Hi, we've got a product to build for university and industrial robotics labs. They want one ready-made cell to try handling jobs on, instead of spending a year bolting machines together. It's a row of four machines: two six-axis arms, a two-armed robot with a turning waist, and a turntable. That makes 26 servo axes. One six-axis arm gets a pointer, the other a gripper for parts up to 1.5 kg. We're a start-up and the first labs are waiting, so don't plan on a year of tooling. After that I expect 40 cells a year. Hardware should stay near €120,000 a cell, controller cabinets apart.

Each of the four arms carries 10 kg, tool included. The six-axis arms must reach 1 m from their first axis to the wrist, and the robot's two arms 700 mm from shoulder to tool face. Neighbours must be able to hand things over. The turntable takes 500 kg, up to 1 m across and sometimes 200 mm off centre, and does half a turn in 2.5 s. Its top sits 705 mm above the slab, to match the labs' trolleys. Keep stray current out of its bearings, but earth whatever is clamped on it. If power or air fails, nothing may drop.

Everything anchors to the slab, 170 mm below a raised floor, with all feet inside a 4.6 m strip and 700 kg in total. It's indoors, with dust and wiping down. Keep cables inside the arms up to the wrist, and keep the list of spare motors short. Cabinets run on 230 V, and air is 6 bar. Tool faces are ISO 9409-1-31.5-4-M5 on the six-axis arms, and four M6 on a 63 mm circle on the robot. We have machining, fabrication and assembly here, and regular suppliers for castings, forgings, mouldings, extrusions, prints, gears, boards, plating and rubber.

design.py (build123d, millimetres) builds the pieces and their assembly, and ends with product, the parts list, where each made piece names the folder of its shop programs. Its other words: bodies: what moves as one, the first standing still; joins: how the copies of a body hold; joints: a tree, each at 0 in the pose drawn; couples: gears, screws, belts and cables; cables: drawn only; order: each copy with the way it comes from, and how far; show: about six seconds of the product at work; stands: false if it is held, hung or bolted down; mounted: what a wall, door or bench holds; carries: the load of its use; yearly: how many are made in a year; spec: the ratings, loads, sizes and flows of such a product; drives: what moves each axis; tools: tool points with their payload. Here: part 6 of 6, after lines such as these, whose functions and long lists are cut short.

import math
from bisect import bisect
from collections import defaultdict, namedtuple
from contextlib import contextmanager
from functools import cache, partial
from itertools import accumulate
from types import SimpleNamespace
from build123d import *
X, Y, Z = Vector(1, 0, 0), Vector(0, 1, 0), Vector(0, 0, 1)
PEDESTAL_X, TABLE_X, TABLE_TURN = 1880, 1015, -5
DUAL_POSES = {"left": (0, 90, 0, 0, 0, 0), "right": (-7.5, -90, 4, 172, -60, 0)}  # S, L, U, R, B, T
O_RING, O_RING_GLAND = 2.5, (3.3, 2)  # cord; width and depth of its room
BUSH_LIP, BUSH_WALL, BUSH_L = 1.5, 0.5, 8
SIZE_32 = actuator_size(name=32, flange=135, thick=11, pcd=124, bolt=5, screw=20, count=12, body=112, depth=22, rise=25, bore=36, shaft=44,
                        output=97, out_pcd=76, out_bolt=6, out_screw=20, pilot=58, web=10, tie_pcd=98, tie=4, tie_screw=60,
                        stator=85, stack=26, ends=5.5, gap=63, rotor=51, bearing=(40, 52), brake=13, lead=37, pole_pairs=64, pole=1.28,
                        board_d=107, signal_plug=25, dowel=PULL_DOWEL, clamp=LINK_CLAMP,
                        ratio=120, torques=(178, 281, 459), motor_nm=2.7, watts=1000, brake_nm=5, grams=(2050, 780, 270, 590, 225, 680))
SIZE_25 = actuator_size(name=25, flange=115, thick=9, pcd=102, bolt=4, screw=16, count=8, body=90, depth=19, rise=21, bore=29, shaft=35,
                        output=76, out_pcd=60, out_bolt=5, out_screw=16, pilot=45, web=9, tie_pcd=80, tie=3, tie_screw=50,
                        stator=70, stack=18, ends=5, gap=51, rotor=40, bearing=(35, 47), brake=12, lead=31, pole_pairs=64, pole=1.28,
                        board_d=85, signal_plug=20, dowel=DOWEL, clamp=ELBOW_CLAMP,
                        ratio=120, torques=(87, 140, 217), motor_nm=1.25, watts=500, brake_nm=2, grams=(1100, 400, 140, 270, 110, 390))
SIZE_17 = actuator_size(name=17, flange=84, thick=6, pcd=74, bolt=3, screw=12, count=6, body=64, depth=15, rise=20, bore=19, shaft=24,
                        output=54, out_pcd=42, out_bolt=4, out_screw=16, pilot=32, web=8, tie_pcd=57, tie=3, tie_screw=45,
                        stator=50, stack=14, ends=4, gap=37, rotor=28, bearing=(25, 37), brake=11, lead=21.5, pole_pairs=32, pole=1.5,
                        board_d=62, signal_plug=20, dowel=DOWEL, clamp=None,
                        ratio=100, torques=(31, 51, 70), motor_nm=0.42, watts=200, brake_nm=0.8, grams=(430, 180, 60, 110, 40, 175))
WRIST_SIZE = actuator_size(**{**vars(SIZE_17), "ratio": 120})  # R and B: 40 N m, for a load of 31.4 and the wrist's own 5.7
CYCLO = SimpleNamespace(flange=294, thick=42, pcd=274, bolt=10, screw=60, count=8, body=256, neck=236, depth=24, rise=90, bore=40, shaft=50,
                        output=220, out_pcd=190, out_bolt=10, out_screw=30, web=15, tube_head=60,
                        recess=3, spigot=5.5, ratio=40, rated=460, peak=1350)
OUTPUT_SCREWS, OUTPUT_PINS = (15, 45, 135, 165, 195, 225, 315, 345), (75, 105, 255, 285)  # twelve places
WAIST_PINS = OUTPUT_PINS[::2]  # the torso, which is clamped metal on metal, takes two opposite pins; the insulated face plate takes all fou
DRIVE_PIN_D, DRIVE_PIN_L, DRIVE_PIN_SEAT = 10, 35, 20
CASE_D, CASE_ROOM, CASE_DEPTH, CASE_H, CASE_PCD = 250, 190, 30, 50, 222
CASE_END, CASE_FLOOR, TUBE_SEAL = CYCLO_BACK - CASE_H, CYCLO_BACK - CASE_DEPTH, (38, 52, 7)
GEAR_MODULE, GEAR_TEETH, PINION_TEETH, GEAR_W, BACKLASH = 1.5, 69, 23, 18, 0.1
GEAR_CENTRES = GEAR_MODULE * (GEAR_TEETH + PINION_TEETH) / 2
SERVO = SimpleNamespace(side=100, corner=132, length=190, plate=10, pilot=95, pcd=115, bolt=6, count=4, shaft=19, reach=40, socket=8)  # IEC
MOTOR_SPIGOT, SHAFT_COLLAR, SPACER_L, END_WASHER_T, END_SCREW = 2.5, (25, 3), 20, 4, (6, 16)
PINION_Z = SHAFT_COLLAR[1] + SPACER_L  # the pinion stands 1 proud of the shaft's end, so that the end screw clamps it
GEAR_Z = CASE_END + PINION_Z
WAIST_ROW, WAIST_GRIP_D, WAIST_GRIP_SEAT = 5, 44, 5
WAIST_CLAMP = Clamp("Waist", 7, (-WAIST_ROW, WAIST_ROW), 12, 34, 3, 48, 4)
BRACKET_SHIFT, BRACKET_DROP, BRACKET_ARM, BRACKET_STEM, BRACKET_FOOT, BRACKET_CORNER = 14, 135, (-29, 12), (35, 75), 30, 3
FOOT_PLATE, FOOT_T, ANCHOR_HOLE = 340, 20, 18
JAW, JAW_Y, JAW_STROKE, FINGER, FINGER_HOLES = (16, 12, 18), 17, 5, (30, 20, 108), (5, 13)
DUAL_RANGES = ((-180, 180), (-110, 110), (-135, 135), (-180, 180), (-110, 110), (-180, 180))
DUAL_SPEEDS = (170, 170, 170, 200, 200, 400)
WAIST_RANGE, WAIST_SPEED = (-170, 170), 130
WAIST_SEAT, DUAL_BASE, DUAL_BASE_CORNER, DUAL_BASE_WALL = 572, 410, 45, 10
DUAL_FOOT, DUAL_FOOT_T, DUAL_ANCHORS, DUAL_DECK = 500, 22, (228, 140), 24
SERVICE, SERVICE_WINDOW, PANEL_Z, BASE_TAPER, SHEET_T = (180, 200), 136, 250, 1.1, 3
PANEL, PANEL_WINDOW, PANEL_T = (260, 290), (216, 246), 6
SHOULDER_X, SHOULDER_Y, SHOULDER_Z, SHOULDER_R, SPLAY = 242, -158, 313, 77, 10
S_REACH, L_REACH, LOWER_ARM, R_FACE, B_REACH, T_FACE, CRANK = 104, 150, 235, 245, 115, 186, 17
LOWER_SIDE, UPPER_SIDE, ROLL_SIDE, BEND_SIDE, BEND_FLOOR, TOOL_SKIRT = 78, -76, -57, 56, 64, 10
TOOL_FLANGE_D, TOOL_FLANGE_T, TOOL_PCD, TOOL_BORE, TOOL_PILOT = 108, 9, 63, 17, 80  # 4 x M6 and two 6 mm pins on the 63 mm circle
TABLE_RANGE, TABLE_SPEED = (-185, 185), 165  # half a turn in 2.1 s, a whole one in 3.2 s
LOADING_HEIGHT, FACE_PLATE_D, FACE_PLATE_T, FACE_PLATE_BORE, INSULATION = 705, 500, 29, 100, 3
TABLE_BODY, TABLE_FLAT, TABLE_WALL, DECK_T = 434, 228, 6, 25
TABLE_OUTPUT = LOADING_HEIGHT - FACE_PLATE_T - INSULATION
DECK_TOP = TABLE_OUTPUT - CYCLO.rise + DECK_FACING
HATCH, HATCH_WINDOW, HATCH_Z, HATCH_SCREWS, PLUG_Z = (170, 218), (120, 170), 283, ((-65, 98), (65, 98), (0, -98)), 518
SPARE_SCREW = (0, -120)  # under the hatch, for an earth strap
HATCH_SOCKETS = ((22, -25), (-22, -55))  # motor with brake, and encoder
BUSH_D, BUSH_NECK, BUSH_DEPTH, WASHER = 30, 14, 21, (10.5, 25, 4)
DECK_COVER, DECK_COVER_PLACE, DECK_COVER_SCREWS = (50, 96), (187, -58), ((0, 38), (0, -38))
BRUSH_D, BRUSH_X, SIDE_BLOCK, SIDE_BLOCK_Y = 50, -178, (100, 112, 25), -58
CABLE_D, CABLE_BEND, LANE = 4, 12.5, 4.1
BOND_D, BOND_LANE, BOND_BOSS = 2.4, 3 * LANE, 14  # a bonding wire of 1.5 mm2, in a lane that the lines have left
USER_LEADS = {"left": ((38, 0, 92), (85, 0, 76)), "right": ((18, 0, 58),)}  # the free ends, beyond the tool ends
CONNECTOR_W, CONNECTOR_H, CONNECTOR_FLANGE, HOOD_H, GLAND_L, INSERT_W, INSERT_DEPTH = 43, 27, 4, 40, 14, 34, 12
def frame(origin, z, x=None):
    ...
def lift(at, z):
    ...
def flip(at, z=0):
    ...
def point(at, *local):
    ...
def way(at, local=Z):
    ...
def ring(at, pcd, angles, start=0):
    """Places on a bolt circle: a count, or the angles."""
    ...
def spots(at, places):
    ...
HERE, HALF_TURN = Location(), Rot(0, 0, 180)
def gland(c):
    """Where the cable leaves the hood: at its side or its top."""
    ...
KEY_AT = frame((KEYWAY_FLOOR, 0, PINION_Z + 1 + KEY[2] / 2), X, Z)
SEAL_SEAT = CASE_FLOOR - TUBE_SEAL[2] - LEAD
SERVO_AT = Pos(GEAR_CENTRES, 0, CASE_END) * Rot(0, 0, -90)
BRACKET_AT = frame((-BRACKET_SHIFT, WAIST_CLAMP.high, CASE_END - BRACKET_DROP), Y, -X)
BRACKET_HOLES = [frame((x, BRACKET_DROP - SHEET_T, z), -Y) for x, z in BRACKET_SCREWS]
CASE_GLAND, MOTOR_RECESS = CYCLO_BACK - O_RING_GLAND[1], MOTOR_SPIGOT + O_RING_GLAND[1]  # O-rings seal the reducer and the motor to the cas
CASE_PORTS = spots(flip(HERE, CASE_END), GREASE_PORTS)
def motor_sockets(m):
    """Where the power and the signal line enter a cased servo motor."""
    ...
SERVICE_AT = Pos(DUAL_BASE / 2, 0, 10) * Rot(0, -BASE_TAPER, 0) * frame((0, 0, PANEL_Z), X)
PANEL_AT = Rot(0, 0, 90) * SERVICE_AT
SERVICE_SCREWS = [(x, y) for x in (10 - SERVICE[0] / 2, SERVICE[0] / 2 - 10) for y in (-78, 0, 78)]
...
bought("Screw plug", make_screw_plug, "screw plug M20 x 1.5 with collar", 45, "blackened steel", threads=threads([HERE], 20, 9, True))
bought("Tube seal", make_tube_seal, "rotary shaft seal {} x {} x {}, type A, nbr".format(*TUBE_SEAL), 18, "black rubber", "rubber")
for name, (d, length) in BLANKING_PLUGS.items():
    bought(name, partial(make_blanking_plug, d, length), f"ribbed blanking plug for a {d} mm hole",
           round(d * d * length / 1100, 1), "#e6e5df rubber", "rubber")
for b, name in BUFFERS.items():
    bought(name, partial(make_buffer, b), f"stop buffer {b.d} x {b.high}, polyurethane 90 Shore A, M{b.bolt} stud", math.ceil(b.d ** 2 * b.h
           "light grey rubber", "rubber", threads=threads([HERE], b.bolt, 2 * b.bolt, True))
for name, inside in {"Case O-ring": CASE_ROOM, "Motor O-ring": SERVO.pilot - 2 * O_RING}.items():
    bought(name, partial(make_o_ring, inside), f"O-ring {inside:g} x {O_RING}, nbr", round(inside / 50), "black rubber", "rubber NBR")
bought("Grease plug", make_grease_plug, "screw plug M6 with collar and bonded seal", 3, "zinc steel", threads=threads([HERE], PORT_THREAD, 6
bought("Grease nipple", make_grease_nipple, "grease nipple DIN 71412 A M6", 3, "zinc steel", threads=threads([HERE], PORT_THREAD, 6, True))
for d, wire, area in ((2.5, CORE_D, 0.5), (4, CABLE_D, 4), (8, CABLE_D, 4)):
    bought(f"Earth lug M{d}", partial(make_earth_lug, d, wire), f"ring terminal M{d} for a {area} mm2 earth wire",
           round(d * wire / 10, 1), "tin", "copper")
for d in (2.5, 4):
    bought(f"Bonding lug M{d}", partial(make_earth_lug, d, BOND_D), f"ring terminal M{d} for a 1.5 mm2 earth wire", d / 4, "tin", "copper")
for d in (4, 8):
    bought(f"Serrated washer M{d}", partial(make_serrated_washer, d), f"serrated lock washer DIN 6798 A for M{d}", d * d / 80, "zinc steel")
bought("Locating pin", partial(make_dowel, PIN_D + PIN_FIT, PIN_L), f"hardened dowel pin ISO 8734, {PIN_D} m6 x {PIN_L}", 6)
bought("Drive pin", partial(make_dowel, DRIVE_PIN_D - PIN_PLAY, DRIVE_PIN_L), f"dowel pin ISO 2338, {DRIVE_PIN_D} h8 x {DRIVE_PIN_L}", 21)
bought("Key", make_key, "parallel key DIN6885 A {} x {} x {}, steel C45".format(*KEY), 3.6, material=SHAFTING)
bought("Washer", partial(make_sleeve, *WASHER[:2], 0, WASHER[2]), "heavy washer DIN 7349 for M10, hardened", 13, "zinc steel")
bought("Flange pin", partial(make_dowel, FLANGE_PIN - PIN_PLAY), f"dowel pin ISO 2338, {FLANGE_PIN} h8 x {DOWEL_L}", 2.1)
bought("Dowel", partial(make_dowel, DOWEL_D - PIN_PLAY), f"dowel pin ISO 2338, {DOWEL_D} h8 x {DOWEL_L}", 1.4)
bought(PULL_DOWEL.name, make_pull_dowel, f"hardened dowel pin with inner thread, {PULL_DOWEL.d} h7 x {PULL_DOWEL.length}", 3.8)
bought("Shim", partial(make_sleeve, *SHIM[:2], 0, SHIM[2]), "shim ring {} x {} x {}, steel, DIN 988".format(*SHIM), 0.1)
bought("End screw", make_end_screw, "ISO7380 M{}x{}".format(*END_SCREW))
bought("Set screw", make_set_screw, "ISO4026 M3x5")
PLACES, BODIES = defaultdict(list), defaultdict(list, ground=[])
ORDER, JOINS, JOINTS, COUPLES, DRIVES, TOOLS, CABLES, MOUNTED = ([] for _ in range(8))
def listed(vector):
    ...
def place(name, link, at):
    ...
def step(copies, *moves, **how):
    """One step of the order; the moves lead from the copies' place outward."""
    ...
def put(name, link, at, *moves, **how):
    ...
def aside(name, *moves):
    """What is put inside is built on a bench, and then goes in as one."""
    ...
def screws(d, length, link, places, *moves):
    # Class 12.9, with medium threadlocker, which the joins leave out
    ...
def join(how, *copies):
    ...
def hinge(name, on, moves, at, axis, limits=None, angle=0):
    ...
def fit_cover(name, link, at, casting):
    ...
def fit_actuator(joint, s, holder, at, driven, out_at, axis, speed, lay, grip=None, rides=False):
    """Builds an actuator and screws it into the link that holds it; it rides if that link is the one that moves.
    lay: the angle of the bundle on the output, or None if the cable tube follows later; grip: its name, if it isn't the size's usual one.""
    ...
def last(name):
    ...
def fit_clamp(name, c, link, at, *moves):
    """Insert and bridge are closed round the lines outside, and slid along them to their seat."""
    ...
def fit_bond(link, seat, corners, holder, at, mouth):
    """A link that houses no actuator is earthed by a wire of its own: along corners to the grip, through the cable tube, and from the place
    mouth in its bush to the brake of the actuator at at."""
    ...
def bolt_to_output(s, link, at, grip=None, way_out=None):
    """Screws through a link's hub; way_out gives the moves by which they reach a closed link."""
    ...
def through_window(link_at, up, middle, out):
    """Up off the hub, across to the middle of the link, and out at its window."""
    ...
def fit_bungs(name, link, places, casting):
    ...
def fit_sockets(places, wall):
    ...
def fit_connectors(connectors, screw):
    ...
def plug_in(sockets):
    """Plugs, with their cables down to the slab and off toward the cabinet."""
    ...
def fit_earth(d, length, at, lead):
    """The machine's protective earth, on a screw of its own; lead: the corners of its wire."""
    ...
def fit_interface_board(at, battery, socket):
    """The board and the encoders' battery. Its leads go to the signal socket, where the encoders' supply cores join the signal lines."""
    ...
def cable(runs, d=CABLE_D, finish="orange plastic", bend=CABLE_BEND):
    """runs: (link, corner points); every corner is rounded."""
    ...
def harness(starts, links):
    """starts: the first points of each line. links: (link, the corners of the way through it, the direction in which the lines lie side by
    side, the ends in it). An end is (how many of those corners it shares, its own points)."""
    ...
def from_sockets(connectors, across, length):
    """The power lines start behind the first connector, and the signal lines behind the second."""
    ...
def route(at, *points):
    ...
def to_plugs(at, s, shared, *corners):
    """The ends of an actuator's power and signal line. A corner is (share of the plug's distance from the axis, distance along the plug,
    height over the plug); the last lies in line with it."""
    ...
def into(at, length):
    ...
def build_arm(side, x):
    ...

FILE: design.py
# ---- Waist and turntable

def fit_geared_drive(joint, driven, at, limits, speed, pins, wired=False):
    """pins: the angles of the output's pins; wired: a harness passes its centre tube."""
    s, gear_link, motor_link = CYCLO, f"{joint} input", f"{joint} motor"
    shaft_at = at * Pos(GEAR_CENTRES, 0, CASE_END)
    with aside(f"{joint} drive", Z * 400):
        unit = place("Cycloidal housing", "ground", at), place("Cycloidal output", driven, at), place("Cycloidal input", gear_link, at)
        step(unit)
        wheel = put("Centre gear", gear_link, lift(at, GEAR_Z), Z * -40)
        put("Case O-ring", "ground", lift(at, CASE_GLAND + O_RING_GLAND[1] / 2), Z * -40)
        with aside(f"{joint} gear case", Z * -60):
            join("press", put("Gear case", "ground", at), put("Tube seal", "ground", lift(at, SEAL_SEAT), Z * 50))  # it keeps the grease in
        screws(8, 60, "ground", ring(flip(at, CASE_END), CASE_PCD, 4, 45))
        for name, port in zip(("Grease nipple", "Grease plug"), CASE_PORTS):
            put(name, "ground", at * port, Z * -20)
        put("Motor O-ring", "ground", lift(shaft_at, MOTOR_RECESS - O_RING_GLAND[1] / 2), Z * -20)
        with aside(motor_link, Z * -60):
            case, shaft = place("Servo motor", "ground", at * SERVO_AT), place("Servo shaft", motor_link, shaft_at)
            step([case, shaft])
            put("Pinion spacer", motor_link, lift(shaft_at, SHAFT_COLLAR[1]), Z * 50)
            put("Key", motor_link, shaft_at * KEY_AT, way(at, X) * 20)
            pinion = put("Pinion", motor_link, lift(shaft_at, PINION_Z), Z * 40)
            put("End washer", motor_link, lift(shaft_at, PINION_Z + GEAR_W), Z * 20)
            put("End screw", motor_link, lift(shaft_at, PINION_Z + GEAR_W + END_WASHER_T), Z * 40)
        screws(SERVO.bolt, 20, "ground", ring(flip(at * SERVO_AT, -SERVO.plate), SERVO.pcd, SERVO.count, 45))
        tube = put("Centre tube", driven, at, Z * 170)
        if wired:
            join("press", put("Centre bush", driven, lift(at, CASE_END - BUSH_LIP), Z * -20), tube,
                 put("Cable grip waist", driven, lift(at, -WAIST_GRIP_SEAT), Z * 30))
            put("Clamp bracket", "ground", at * BRACKET_AT, Z * -30)
            screws(5, 12, "ground", [at * BRACKET_AT * hole_at for hole_at in BRACKET_HOLES])
    screws(s.bolt, s.screw, "ground", ring(lift(at, s.thick - s.rise), s.pcd, s.count, 22.5))
    join("press", wheel, unit[2])  # shrunk on hot, which spares the reducer's bearings
    # Tube and pins slide home by hand in oil-proof anaerobic retaining compound, so no press force passes the reducer's bearings.
    join("glue", tube, unit[1])  # on its shoulder; the compound also seals the head against the grease
    for pin in put("Drive pin", driven, ring(lift(at, -DRIVE_PIN_SEAT), s.out_pcd, pins), Z * 40):
        join("glue", pin, unit[1])
    hinge(joint, "ground", driven, at, Z, limits)
    hinge(gear_link, "ground", gear_link, at, Z)
    hinge(motor_link, "ground", motor_link, at * SERVO_AT, Z)
    COUPLES.append({"follows": gear_link, "drive": joint, "ratio": -s.ratio, "between": [unit[2], unit[1]], "unit": True})
    COUPLES.append({"follows": motor_link, "drive": gear_link, "ratio": -GEAR_TEETH / PINION_TEETH, "between": [pinion, wheel]})
    DRIVES.append({"joint": joint, "by": [case, shaft], "rated": s.rated, "peak": s.peak, "speed": speed, "brake": True})
    return [into(at * SERVO_AT * socket, 80) for socket in motor_sockets(SERVO)]


def build_turntable():
    centre = Pos(TABLE_X, 0) * Rot(0, 0, TABLE_TURN)
    halves, output = [lift(centre, FOOT_T) * Rot(0, 0, turn) for turn in (0, 180)], lift(centre, TABLE_OUTPUT)
    with aside("turntable body", Z * 100):
        foot = put("Table foot", "ground", centre)
        shells = [put("Table shell", "ground", half, way(half, -Y) * 50) for half in halves]
        deck = put("Table deck", "ground", lift(centre, DECK_TOP - DECK_T), Z * 50)
        pad = put("Side block", "ground", centre * frame((TABLE_BODY / 2, SIDE_BLOCK_Y, DECK_TOP - SIDE_BLOCK[1] / 2), X), way(centre, X) * 30)
    join("weld", foot, shells[0], deck, shells[1], foot)  # MAG welds, ground flush outside
    join("weld", shells[1], shells[0], pad)
    MOUNTED.append(foot)
    motor_ends = fit_geared_drive("turntable", "face plate", output, TABLE_RANGE, TABLE_SPEED, OUTPUT_PINS)
    put("Brush holder", "ground", centre * Pos(BRUSH_X, 0, DECK_TOP), Z * 40)  # it earths the insulated plate past the bearings
    cover_at = lift(centre, DECK_TOP - DECK_T) * DECK_COVER_AT
    put("Deck cover", "ground", cover_at, Z * 30)
    screws(8, 12, "ground", spots(lift(cover_at, SHEET_T), DECK_COVER_SCREWS))
    put("Insulating disc", "face plate", output, Z * 30)
    plate_at = lift(output, INSULATION)
    plate = put("Face plate", "face plate", plate_at, Z * 50)
    put("Insulating bush", "face plate", [plate_at * at for at in BUSH_PLACES], Z * 40)
    # The pins drive the plate: 3.6 kN each at the peak, 30 MPa in the sleeves. The screws only hold it down: 20 N m, 30 MPa under the washers.
    seats = ring(lift(output, CYCLO.web), CYCLO.out_pcd, OUTPUT_SCREWS)
    put("Washer", "face plate", seats, Z * 40)
    screws(CYCLO.out_bolt, CYCLO.out_screw, "face plate", [lift(at, WASHER[2]) for at in seats])
    for sleeve in put("Pin sleeve", "face plate", ring(plate_at, CYCLO.out_pcd, OUTPUT_PINS), Z * 40):
        join("glue", sleeve, plate)  # epoxy, cured on the waxed pins with the plate screwed down; it bears 4 MPa, in compression
    front, rear = (half * HATCH_AT for half in halves)
    sockets = spots(lift(rear, SHEET_T), HATCH_SOCKETS)
    put("Front hatch", "ground", front, way(front) * 30)
    with aside("rear hatch", way(rear) * 40):
        put("Rear hatch", "ground", rear)
        fit_sockets(sockets, SHEET_T)
    for half in halves:
        screws(5, 10, "ground", [*spots(half * lift(HATCH_AT, SHEET_T), HATCH_SCREWS), half * HATCH_AT * Pos(*SPARE_SCREW)])
        put("Screw plug", "ground", half * PLUG_AT, way(half, -Y) * 20)
    plug_in(sockets)
    fit_earth(8, 12, centre * TABLE_EARTH_AT, route(centre * TABLE_EARTH_AT, (80, 0, 3 - FOOT_T), (140, 0, 3 - FOOT_T)))
    for socket, end in zip(sockets, motor_ends):
        cable([("ground", [*route(socket, (0, 0, -11), (0, 0, -70)), end[0] - way(centre, X) * 50, end[1]])], 9, bend=30)
    TOOLS.append({"on": plate, "at": listed(point(plate_at, 0, 0, FACE_PLATE_T)), "payload_kg": 500})


# ---- Dual-arm robot

def fit_ports(cuts, link, link_at):
    for cut in cuts:
        put("Grease plug", link, link_at * cut.at, way(link_at * cut.at) * 20)


def build_dual_arm(side, sign, torso_at):
    angles = DUAL_POSES[side]
    joints = s, l, u, r, b, t = [f"{side} {name}" for name in "SLURBT"]
    links = torso, shoulder, lower, upper, roll, bend, tool = ["torso",
            *(f"{side} {name}" for name in ("shoulder", "lower arm", "upper arm", "roll link", "bend link", "tool flange"))]
    root = torso_at * shoulder_socket(sign)
    sho = frame(point(root, 0, 0, S_REACH), Z * sign, way(root)) * Rot(angles[0], 0, 0)
    low = sho * Pos(0, L_REACH) * Rot(0, angles[1], 0)
    upp = low * Pos(LOWER_ARM, 0) * Rot(0, angles[2], 0)
    rol = upp * Pos(R_FACE, -CRANK) * Rot(angles[3], 0, 0)
    ben = rol * Pos(B_REACH, CRANK) * Rot(0, angles[4], 0)
    end = ben * T_SOCKET * Rot(0, 0, angles[5])
    axes = way(root), way(low, Y), way(upp, Y), way(rol, X), way(ben, Y), way(end)
    for k, at in enumerate((root, low, upp, rol, ben, end)):
        hinge(joints[k], links[k], links[k + 1], at, axes[k], DUAL_RANGES[k], angles[k])

    fit_actuator(s, SIZE_32, torso, root, shoulder, sho * S_HUB, axes[0], DUAL_SPEEDS[0], 270)
    put("Shoulder", shoulder, sho, axes[0] * 60)
    bolt_to_output(SIZE_32, shoulder, sho * S_HUB)
    fit_actuator(l, SIZE_32, shoulder, sho * L_SOCKET, lower, low * L_HUB, axes[1], DUAL_SPEEDS[1], 90, "L")
    put("Lower arm", lower, low, axes[1] * 60)
    bolt_to_output(SIZE_32, lower, low * L_HUB)
    fit_bond(lower, low * LOWER_BOND_AT, route(low, (0, LOWER_SIDE + 8, -BOND_LANE), (0, 9, -BOND_LANE)), shoulder, sho * L_SOCKET, (-BOND_LANE, 0))
    with aside(upper, axes[2] * -40):
        put("Upper arm", upper, upp)
        fit_ports(UPPER_ARM_PORTS, upper, upp)
        fit_actuator(u, SIZE_25, upper, upp * U_SOCKET * HALF_TURN, lower, low * U_HUB, axes[2], DUAL_SPEEDS[2], 90, rides=True)
    bolt_to_output(SIZE_25, lower, low * U_HUB)
    fit_actuator(r, WRIST_SIZE, upper, upp * R_SOCKET, roll, rol * R_HUB, axes[3], DUAL_SPEEDS[3], 90 - SIZE_17.half_pitch)
    put("Roll link", roll, rol, axes[3] * 60)
    screws(3, 6, roll, [rol * at for at in ROLL_RING_AT])
    bolt_to_output(SIZE_17, roll, rol * R_HUB, way_out=through_window(rol, 16.5, (50, -30, 0), -Y))
    for at in R_NECK_ACCESS + R_NEAR_ACCESS:
        join("press", put("Roll link bung", roll, rol * lift(at, -0.5), way(rol * at) * 9, way(rol, Y) * 70), last("Roll link"))
    fit_bungs("Roll link bung", roll, [rol * lift(at, -0.5) for at in R_ACCESS], "Roll link")
    fit_actuator(b, WRIST_SIZE, roll, rol * B_SOCKET, bend, ben * B_HUB, axes[4], DUAL_SPEEDS[4], 90, "B")
    put("Bend link", bend, ben, axes[4] * 100)
    fit_ports(BEND_LINK_PORTS, bend, ben)
    bolt_to_output(SIZE_17, bend, ben * B_HUB)
    fit_actuator(t, SIZE_17, bend, ben * T_SOCKET, tool, end, axes[5], DUAL_SPEEDS[5], 0, "T")
    flange = put("Tool flange", tool, end, axes[5] * 40)
    bolt_to_output(SIZE_17, tool, end, TOOL_GRIP)
    changer = end * lift(TOOL_FACE, -5.5)
    put("Tool end", tool, changer, axes[5] * 30)
    screws(6, 20, tool, ring(changer * lift(TOOL_END_TOP, -12), TOOL_PCD, 4, 45))
    for name, owner, at in (("Shoulder cover", shoulder, sho * SHOULDER_COVER_AT), ("Lower arm cover", lower, low * LOWER_COVER_AT),
                            ("Upper arm cover", upper, upp * UPPER_COVER_AT),
                            ("Roll link cover", roll, rol * ROLL_COVER_AT), ("Bend link cover", bend, ben * BEND_COVER_AT)):
        fit_cover(name, owner, at, name.removesuffix(" cover"))
    TOOLS.append({"on": flange, "at": listed((end * TOOL_FACE).position), "payload_kg": 10})

    row, close, connectors = -sign * WAIST_ROW, -sign * LANE, [(c, PANEL_AT * at) for c, at in PANEL_CONNECTORS[sign]]
    level, mouth = PANEL_Z + 70 - row, lift(torso_at, CASE_END - BUSH_LIP)
    starts = from_sockets(connectors, X, 30)
    starts[-2] = [p + Z * LANE for p in starts[-1]]  # both user lines start at the signal socket
    harness(starts,
            [("ground", [Vector(BRACKET_SHIFT, 70, level), Vector(BRACKET_SHIFT, row, level),  # through the clamp, and in a bow to the bush
                         *route(mouth, (BRACKET_SHIFT, row, -118), (24, row, -72), (0, close, -16), (0, close, 0))], X, []),
             (torso, [*route(torso_at, (0, close, -16), (0, row, -WAIST_GRIP_SEAT), (0, row, 90), (sign * 130, row, SHOULDER_Z)),
                      *route(root, (0, 0, -160), (0, 0, SIZE_32.tail))], X, to_plugs(root, SIZE_32, 3, (1, 44, 34), (1, 44, 0))),
             (shoulder, route(sho, (9 - S_REACH, 0, 0), (22 - S_REACH, 0, 0), (0, 0, 0), (0, L_REACH + SIZE_32.tail, 0)), way(sho, -Z),
              to_plugs(sho * L_SOCKET, SIZE_32, 2, (1, 40, 0))),
             (lower, route(low, (0, 9, 0), (0, 50, 0), (LOWER_ARM, 50, 0), (LOWER_ARM, 8, 0)), way(low, -Z), []),
             (upper, route(upp, (0, SIZE_25.tail, 0), (0, -116, 0), (66, -116, 0), (118, -CRANK, 0), (R_FACE + SIZE_17.tail, -CRANK, 0)), way(upp, -Z),
              to_plugs(upp * U_SOCKET * HALF_TURN, SIZE_25, 2, (0.1, 34, 18), (1, 34, 0)) + to_plugs(upp * R_SOCKET, SIZE_17, 3, (1, 32, 50), (1, 32, 0))),
             (roll, route(rol, (7, 0, 0), (24, 0, 0), (66, -88, 0), (B_REACH, -88, 0), (B_REACH, CRANK + SIZE_17.tail, 0)), way(rol, -Z),
              to_plugs(rol * B_SOCKET, SIZE_17, 2, (0.7, 58, 0), (1, 32, 0))),
             (bend, route(ben, (0, 7, 0), (0, 38, 0), (82, 38, 0), (82, -CRANK, 0), (T_FACE + SIZE_17.tail, -CRANK, 0)), way(ben, -Z),
              to_plugs(ben * T_SOCKET, SIZE_17, 2, (1, 38 + CRANK, 0))),
             (tool, route(end, (0, 0, 7), (0, 0, 42)), way(end, -X),  # the user lines hang out of the tool end
              [(2, route(end * Pos(0, layer * LANE), *USER_LEADS[side]), finish)
               for layer, finish in ((0.5, "#c8655a plastic"), (-0.5, "white plastic"))])])
    for c, at in connectors:  # down to the slab, and off toward the cabinet
        start, corner = route(at * gland(c), (0, 0, GLAND_L), (0, 0, GLAND_L + 4 * c.cable))
        floor = Vector(corner.X, corner.Y + 20, c.cable / 2 + 1)
        cable([("ground", [start, corner, floor, floor + Y * 70])], c.cable, "black rubber", 3 * c.cable)


def build_dual_robot():
    torso_at = Pos(0, 0, WAIST_SEAT + CYCLO.rise)
    MOUNTED.append(put("Dual base", "ground", HERE))
    motor_ends = fit_geared_drive("waist", "torso", torso_at * Rot(0, 0, 180), WAIST_RANGE, WAIST_SPEED, WAIST_PINS, wired=True)
    fit_clamp("waist", WAIST_CLAMP, "ground", flip(torso_at * HALF_TURN * BRACKET_AT), Y * 260)
    sockets = spots(lift(PANEL_AT, PANEL_T), PANEL_SOCKETS)
    with aside("connector panel", Y * 60):
        put("Connector panel", "ground", PANEL_AT)
        fit_sockets(sockets, PANEL_T)
        for sign, board in PANEL_BOARDS.items():
            connectors = [(c, PANEL_AT * at) for c, at in PANEL_CONNECTORS[sign]]
            fit_connectors(connectors, 8)
            fit_interface_board(PANEL_AT * board, PANEL_AT * board * PANEL_BATTERY, connectors[1][1])
    put("Service cover", "ground", SERVICE_AT, X * 30)
    screws(5, 16, "ground", spots(lift(PANEL_AT, PANEL_T), PANEL_SCREWS))
    screws(5, 12, "ground", spots(lift(SERVICE_AT, SHEET_T), SERVICE_SCREWS))
    fit_earth(8, 12, DUAL_EARTH_AT, route(DUAL_EARTH_AT, (80, 0, 3 - DUAL_FOOT_T), (140, 0, 3 - DUAL_FOOT_T)))
    plug_in(sockets)
    for socket, end in zip(sockets, motor_ends):
        cable([("ground", [*route(socket, (0, 0, -11), (0, 0, -75)), end[0] + X * 60, end[1]])], 9, bend=30)
    # The output's rim centres the torso, and the pins clock it in radial slots. Eight screws of 20 kN hold 2280 N m by friction (0.15).
    put("Torso", "torso", torso_at, Z * 120)
    seats = ring(lift(torso_at, CYCLO.web), CYCLO.out_pcd, OUTPUT_SCREWS)
    put("Washer", "torso", seats, Z * 100, Y * -340)  # in through the chest opening; they leave 51 MPa on the casting
    screws(CYCLO.out_bolt, CYCLO.out_screw, "torso", [lift(at, WASHER[2]) for at in seats], Z * 420)
    fit_bungs("Torso bung", "torso", [torso_at * at for at in WAIST_ACCESS], "Torso")
    build_dual_arm("left", -1, torso_at)
    build_dual_arm("right", 1, torso_at)
    top = torso_at * lift(TOP_PLATE_AT, -2)
    for name, at, places in (("Chest cover", torso_at * CHEST_AT, CHEST_SCREWS), ("Zero plate", torso_at * ZERO_AT, ZERO_SCREWS),
                             ("Top plate", top, TOP_PLATE_SCREWS)):
        put(name, "torso", at, way(at) * 30)
        screws(4, 10, "torso", spots(lift(at, SHEET_T), places))
    join("press", put("Top box", "torso", lift(top, SHEET_T), Z * 30), put("Grommet", "torso", lift(top, SHEET_T) * GROMMET_AT, X * 20))
    screws(3, 16, "torso", spots(lift(top, SHEET_T + 7), TOP_BOX_SCREWS))
    put("Top pad", "torso", spots(top, ((-TOP_PAD_X, 0), (TOP_PAD_X, 0))), Z * 30)
    screws(8, 12, "torso", [torso_at * lift(at, SHEET_T) for at in TOP_BOLTS_AT])  # they close the threads for the lifting eyes


build_dual_robot()
build_turntable()
build_arm("left", -PEDESTAL_X)
build_arm("right", PEDESTAL_X)

def copies(name):
    piece = MAKERS[name]()
    return [at * piece for at in PLACES[name]]


if __name__ == "__main__":
    assembly = Compound(children=[
        *copies("Dual base"),  # Dual base
        *copies("Cycloidal housing"),  # Cycloidal housing
        *copies("Cycloidal output"),  # Cycloidal output
        *copies("Cycloidal input"),  # Cycloidal input
        *copies("Centre gear"),  # Centre gear
        *copies("Case O-ring"),  # Case O-ring
        *copies("Gear case"),  # Gear case
        *copies("Tube seal"),  # Tube seal
        *copies("Screw M8x60"),  # Screw M8x60
        *copies("Grease nipple"),  # Grease nipple
        *copies("Grease plug"),  # Grease plug
        *copies("Motor O-ring"),  # Motor O-ring
        *copies("Servo motor"),  # Servo motor
        *copies("Servo shaft"),  # Servo shaft
        *copies("Pinion spacer"),  # Pinion spacer
        *copies("Key"),  # Key
        *copies("Pinion"),  # Pinion
        *copies("End washer"),  # End washer
        *copies("End screw"),  # End screw
        *copies("Screw M6x20"),  # Screw M6x20
        *copies("Centre tube"),  # Centre tube
        *copies("Centre bush"),  # Centre bush
        *copies("Cable grip waist"),  # Cable grip waist
        *copies("Clamp bracket"),  # Clamp bracket
        *copies("Screw M5x12"),  # Screw M5x12
        *copies("Screw M10x60"),  # Screw M10x60
        *copies("Drive pin"),  # Drive pin
        *copies("Waist clamp bridge"),  # Waist clamp bridge
        *copies("Waist clamp insert"),  # Waist clamp insert
        *copies("Screw M4x12"),  # Screw M4x12
        *copies("Connector panel"),  # Connector panel
        *copies("Panel socket"),  # Panel socket
        *copies("Socket nut"),  # Socket nut
        *copies("Power socket"),  # Power socket
        *copies("Power hood"),  # Power hood
        *copies("Screw M4x8"),  # Screw M4x8
        *copies("Signal socket"),  # Signal socket
        *copies("Signal hood"),  # Signal hood
        *copies("Standoff"),  # Standoff
        *copies("Interface board"),  # Interface board
        *copies("Screw M3x6"),  # Screw M3x6
        *copies("Battery pack"),  # Battery pack
        *copies("Service cover"),  # Service cover
        *copies("Screw M5x16"),  # Screw M5x16
        *copies("Serrated washer M8"),  # Serrated washer M8
        *copies("Earth lug M8"),  # Earth lug M8
        *copies("Screw M8x12"),  # Screw M8x12
        *copies("Cable plug"),  # Cable plug
        *copies("Torso"),  # Torso
        *copies("Washer"),  # Washer
        *copies("Screw M10x30"),  # Screw M10x30
        *copies("Torso bung"),  # Torso bung
        *copies("Motor housing 32"),  # Motor housing 32
        *copies("Rotor bearing 32 inner ring"),  # Rotor bearing 32 inner ring
        *copies("Rotor bearing 32 outer ring"),  # Rotor bearing 32 outer ring
        *copies("Stator 32"),  # Stator 32
        *copies("Rotor shaft 32"),  # Rotor shaft 32
        *copies("Rotor 32"),  # Rotor 32
        *copies("Gear housing 32 ratio 120"),  # Gear housing 32 ratio 120
        *copies("Gear output 32 ratio 120"),  # Gear output 32 ratio 120
        *copies("Wave generator 32 ratio 120"),  # Wave generator 32 ratio 120
        *copies("Brake 32"),  # Brake 32
        *copies("Brake hub 32"),  # Brake hub 32
        *copies("Brake disc 32"),  # Brake disc 32
        *copies("Screw M4x60"),  # Screw M4x60
        *copies("Magnet ring 32"),  # Magnet ring 32
        *copies("Motor plug"),  # Motor plug
        *copies("Earth lug M2.5"),  # Earth lug M2.5
        *copies("Screw M2.5x6"),  # Screw M2.5x6
        *copies("Shim"),  # Shim
        *copies("Encoder board 32"),  # Encoder board 32
        *copies("Pull dowel"),  # Pull dowel
        *copies("Cable tube 32"),  # Cable tube 32
        *copies("Cable bush 32"),  # Cable bush 32
        *copies("Cable grip 32"),  # Cable grip 32
        *copies("Screw M5x20"),  # Screw M5x20
        *copies("Shoulder"),  # Shoulder
        *copies("Bonding lug M2.5"),  # Bonding lug M2.5
        *copies("Cable grip L"),  # Cable grip L
        *copies("Lower arm"),  # Lower arm
        *copies("Serrated washer M4"),  # Serrated washer M4
        *copies("Bonding lug M4"),  # Bonding lug M4
        *copies("Screw M4x10"),  # Screw M4x10
        *copies("Upper arm"),  # Upper arm
        *copies("Motor housing 25"),  # Motor housing 25
        *copies("Rotor bearing 25 inner ring"),  # Rotor bearing 25 inner ring
        *copies("Rotor bearing 25 outer ring"),  # Rotor bearing 25 outer ring
        *copies("Stator 25"),  # Stator 25
        *copies("Rotor shaft 25"),  # Rotor shaft 25
        *copies("Rotor 25"),  # Rotor 25
        *copies("Gear housing 25 ratio 120"),  # Gear housing 25 ratio 120
        *copies("Gear output 25 ratio 120"),  # Gear output 25 ratio 120
        *copies("Wave generator 25 ratio 120"),  # Wave generator 25 ratio 120
        *copies("Brake 25"),  # Brake 25
        *copies("Brake hub 25"),  # Brake hub 25
        *copies("Brake disc 25"),  # Brake disc 25
        *copies("Screw M3x50"),  # Screw M3x50
        *copies("Magnet ring 25"),  # Magnet ring 25
        *copies("Encoder board 25"),  # Encoder board 25
        *copies("Dowel"),  # Dowel
        *copies("Cable tube 25"),  # Cable tube 25
        *copies("Cable bush 25"),  # Cable bush 25
        *copies("Cable grip 25"),  # Cable grip 25
        *copies("Screw M4x16"),  # Screw M4x16
        *copies("Motor housing 17"),  # Motor housing 17
        *copies("Rotor bearing 17 inner ring"),  # Rotor bearing 17 inner ring
        *copies("Rotor bearing 17 outer ring"),  # Rotor bearing 17 outer ring
        *copies("Stator 17"),  # Stator 17
        *copies("Rotor shaft 17"),  # Rotor shaft 17
        *copies("Rotor 17"),  # Rotor 17
        *copies("Gear housing 17 ratio 120"),  # Gear housing 17 ratio 120
        *copies("Gear output 17 ratio 120"),  # Gear output 17 ratio 120
        *copies("Wave generator 17 ratio 120"),  # Wave generator 17 ratio 120
        *copies("Brake 17"),  # Brake 17
        *copies("Brake hub 17"),  # Brake hub 17
        *copies("Brake disc 17"),  # Brake disc 17
        *copies("Screw M3x45"),  # Screw M3x45
        *copies("Magnet ring 17"),  # Magnet ring 17
        *copies("Encoder board 17"),  # Encoder board 17
        *copies("Cable tube 17"),  # Cable tube 17
        *copies("Cable bush 17"),  # Cable bush 17
        *copies("Cable grip 17"),  # Cable grip 17
        *copies("Screw M3x12"),  # Screw M3x12
        *copies("Roll link"),  # Roll link
        *copies("Roll link bung"),  # Roll link bung
        *copies("Cable grip B"),  # Cable grip B
        *copies("Bend link"),  # Bend link
        *copies("Gear housing 17 ratio 100"),  # Gear housing 17 ratio 100
        *copies("Gear output 17 ratio 100"),  # Gear output 17 ratio 100
        *copies("Wave generator 17 ratio 100"),  # Wave generator 17 ratio 100
        *copies("Cable grip T"),  # Cable grip T
        *copies("Tool flange"),  # Tool flange
        *copies("Tool end"),  # Tool end
        *copies("Shoulder gasket"),  # Shoulder gasket
        *copies("Shoulder cover"),  # Shoulder cover
        *copies("Lower arm gasket"),  # Lower arm gasket
        *copies("Lower arm cover"),  # Lower arm cover
        *copies("Upper arm gasket"),  # Upper arm gasket
        *copies("Upper arm cover"),  # Upper arm cover
        *copies("Roll link gasket"),  # Roll link gasket
        *copies("Roll link cover"),  # Roll link cover
        *copies("Bend link gasket"),  # Bend link gasket
        *copies("Bend link cover"),  # Bend link cover
        *copies("Chest cover"),  # Chest cover
        *copies("Zero plate"),  # Zero plate
        *copies("Top plate"),  # Top plate
        *copies("Top box"),  # Top box
        *copies("Grommet"),  # Grommet
        *copies("Screw M3x16"),  # Screw M3x16
        *copies("Top pad"),  # Top pad
        *copies("Table foot"),  # Table foot
        *copies("Table shell"),  # Table shell
        *copies("Table deck"),  # Table deck
        *copies("Side block"),  # Side block
        *copies("Brush holder"),  # Brush holder
        *copies("Deck cover"),  # Deck cover
        *copies("Insulating disc"),  # Insulating disc
        *copies("Face plate"),  # Face plate
        *copies("Insulating bush"),  # Insulating bush
        *copies("Pin sleeve"),  # Pin sleeve
        *copies("Front hatch"),  # Front hatch
        *copies("Rear hatch"),  # Rear hatch
        *copies("Screw M5x10"),  # Screw M5x10
        *copies("Screw plug"),  # Screw plug
        *copies("Pedestal foot"),  # Pedestal foot
        *copies("Pedestal tube"),  # Pedestal tube
        *copies("Pedestal head"),  # Pedestal head
        *copies("Locating pin"),  # Locating pin
        *copies("Arm base"),  # Arm base
        *copies("Earth lug M4"),  # Earth lug M4
        *copies("Box gasket"),  # Box gasket
        *copies("Connector box"),  # Connector box
        *copies("Air coupling"),  # Air coupling
        *copies("Coupling nut"),  # Coupling nut
        *copies("Gear housing 32 ratio 80"),  # Gear housing 32 ratio 80
        *copies("Gear output 32 ratio 80"),  # Gear output 32 ratio 80
        *copies("Wave generator 32 ratio 80"),  # Wave generator 32 ratio 80
        *copies("Cable grip A1"),  # Cable grip A1
        *copies("Stop block"),  # Stop block
        *copies("Stop pad"),  # Stop pad
        *copies("Rotating column"),  # Rotating column
        *copies("Blanking plug"),  # Blanking plug
        *copies("Buffer 30x25"),  # Buffer 30x25
        *copies("Buffer 30x22"),  # Buffer 30x22
        *copies("Link arm"),  # Link arm
        *copies("Fork bearing inner ring"),  # Fork bearing inner ring
        *copies("Fork bearing outer ring"),  # Fork bearing outer ring
        *copies("Link clamp bridge"),  # Link clamp bridge
        *copies("Link clamp insert"),  # Link clamp insert
        *copies("Screw M2.5x10"),  # Screw M2.5x10
        *copies("Trunnion"),  # Trunnion
        *copies("Screw M3x10"),  # Screw M3x10
        *copies("Buffer 30x30"),  # Buffer 30x30
        *copies("Buffer 25x8"),  # Buffer 25x8
        *copies("Arm housing"),  # Arm housing
        *copies("Elbow bearing inner ring"),  # Elbow bearing inner ring
        *copies("Elbow bearing outer ring"),  # Elbow bearing outer ring
        *copies("Elbow clamp bridge"),  # Elbow clamp bridge
        *copies("Elbow clamp insert"),  # Elbow clamp insert
        *copies("Fork cheek"),  # Fork cheek
        *copies("Elbow trunnion"),  # Elbow trunnion
        *copies("Forearm"),  # Forearm
        *copies("Forearm bung"),  # Forearm bung
        *copies("Buffer 10x6"),  # Buffer 10x6
        *copies("Wrist body"),  # Wrist body
        *copies("Bend gear housing"),  # Bend gear housing
        *copies("Bend gear output"),  # Bend gear output
        *copies("Bend gear input"),  # Bend gear input
        *copies("Wrist trunnion"),  # Wrist trunnion
        *copies("Wrist bearing inner ring"),  # Wrist bearing inner ring
        *copies("Wrist bearing outer ring"),  # Wrist bearing outer ring
        *copies("Cross bearing inner ring"),  # Cross bearing inner ring
        *copies("Cross bearing outer ring"),  # Cross bearing outer ring
        *copies("Cross shaft"),  # Cross shaft
        *copies("Mitre gear"),  # Mitre gear
        *copies("Set screw"),  # Set screw
        *copies("Pulley"),  # Pulley
        *copies("Flange gear housing"),  # Flange gear housing
        *copies("Flange gear output"),  # Flange gear output
        *copies("Flange gear input"),  # Flange gear input
        *copies("Input bearing inner ring"),  # Input bearing inner ring
        *copies("Input bearing outer ring"),  # Input bearing outer ring
        *copies("Wrist cap"),  # Wrist cap
        *copies("Screw M3x20"),  # Screw M3x20
        *copies("Wrist motor"),  # Wrist motor
        *copies("Wrist motor shaft"),  # Wrist motor shaft
        *copies("Motor plate"),  # Motor plate
        *copies("Bend belt"),  # Bend belt
        *copies("Flange belt"),  # Flange belt
        *copies("Flange pin"),  # Flange pin
        *copies("Solenoid valve"),  # Solenoid valve
        *copies("User port"),  # User port
        *copies("Arm housing gasket"),  # Arm housing gasket
        *copies("Arm housing lid"),  # Arm housing lid
        *copies("Screw M3x8"),  # Screw M3x8
        *copies("Column gear gasket"),  # Column gear gasket
        *copies("Column gear cover"),  # Column gear cover
        *copies("Column bearing gasket"),  # Column bearing gasket
        *copies("Column bearing cover"),  # Column bearing cover
        *copies("Link arm gasket"),  # Link arm gasket
        *copies("Link arm cover"),  # Link arm cover
        *copies("Wrist gear gasket"),  # Wrist gear gasket
        *copies("Wrist gear cover"),  # Wrist gear cover
        *copies("Wrist belt gasket"),  # Wrist belt gasket
        *copies("Wrist belt cover"),  # Wrist belt cover
        *copies("Forearm gasket"),  # Forearm gasket
        *copies("Forearm lid"),  # Forearm lid
        *copies("Pointer"),  # Pointer
        *copies("Gripper adapter"),  # Gripper adapter
        *copies("Gripper body"),  # Gripper body
        *copies("Gripper jaw"),  # Gripper jaw
        *copies("Screw M4x20"),  # Screw M4x20
        *copies("Finger"),  # Finger
        *copies("Air fitting"),  # Air fitting
    ])

product = {
    "name": "Laboratory robot cell: two six-axis arms, a dual-arm robot and a turntable",
    "yearly": 40,
    "pieces": PIECES,
    "bodies": BODIES,
    "joins": JOINS,
    "joints": JOINTS,
    "couples": COUPLES,
    # rated is what a joint holds without a pause: motor torque x ratio x efficiency, and no more than its gear bears on average.
    # That is above the gear's rating for endless running at 2000 rpm; peak is the gear's repeated peak.
    "drives": DRIVES,
    "tools": TOOLS,
    # Rails, all from each machine's own cabinet (230 V, with its fuses), through the connectors on its base:
    #   320 V link, one three-phase servo drive an axis; peak 20 A (waist, turntable), 8 A (size 32), 5 A (size 25), 3 A (size 17, wrist motors).
    #   24 V, 8 A: one brake output an axis, 0.3 to 0.8 A each, and the valve's two solenoids.
    #   5 V, 1 A an arm: the encoder boards, 90 mA each, through the interface board's fuse.
    #   3.6 V from each arm's battery: the encoders' turn counters, 10 to 30 uA each, whenever the 5 V is off.
    # Each arm has a power connector (18 phases in 24 poles, and earth) and a signal connector (72 poles). That takes 8 poles for each hollow
    # actuator (its own BiSS clock and data pairs to its drive, brake, thermistor), 10 for each wrist motor (resolver, brake, thermistor),
    # 4 for the interface board, and 8 or 12 user cores: 64 in all. Waist and turntable each have two M23: 1.5 mm2 phases, earth and brake; encoder.
    # From there each axis has a power line (phases, earth) to its motor plug, and a signal line to its encoder board or resolver socket,
    # through the cable tubes, grips and clamps of the joints before it.
    # Each base has its own earth screw. Each power line's earth ends on a lug on its actuator, whose bare flange seat earths the link.
    # Rotating column and lower arm house no actuator: each has a bonding wire of 1.5 mm2 to the actuator of A1 or L.
    # One user line runs to each forearm port, and two to each tool end.
    # The two-channel emergency stops in the cabinets cut the drives and the brake outputs, so the springs close every brake.
    # The safety-rated axis monitor there does the same to an axis without hard stops that leaves its range.
    "cables": CABLES,
    "order": ORDER,
    "show": [
        {"move": {"left A1": -55, "left A2": 45, "left A3": -15, "left A4": 60, "left A5": 50, "left A6": 120,
                  "right A1": 31, "right A2": 52, "right A3": -22, "right A5": 58, "right A6": 90, "turntable": 90,
                  "left S": -90, "left L": -30, "left U": -85, "left B": -60, "right S": 94, "right L": 30, "right U": 80,
                  "right R": -172, "right B": 118}, "seconds": 1.8},
        {"move": {"near jaw": JAW_STROKE, "far jaw": JAW_STROKE, "waist": 35, "left R": 90, "left T": 180, "right T": -180,
                  "left A1": -95, "left A4": -60}, "seconds": 1},
        {"move": {"turntable": -120, "waist": -35, "right A1": 80, "right A2": 15, "right A3": -10, "right A4": 90, "left A2": 15, "left A5": -50},
         "seconds": 1.8},
        {"move": {drive["joint"]: 0 for drive in DRIVES}, "seconds": 1.6},
    ],
    "carries": [{"on": ["Face plate-1"], "newtons": 4900}],
    "stands": False,
    "mounted": MOUNTED,  # by M16 anchors, which belong to the slab and are not drawn
    "spec": {"grams": 590000, "volts": 320},
}
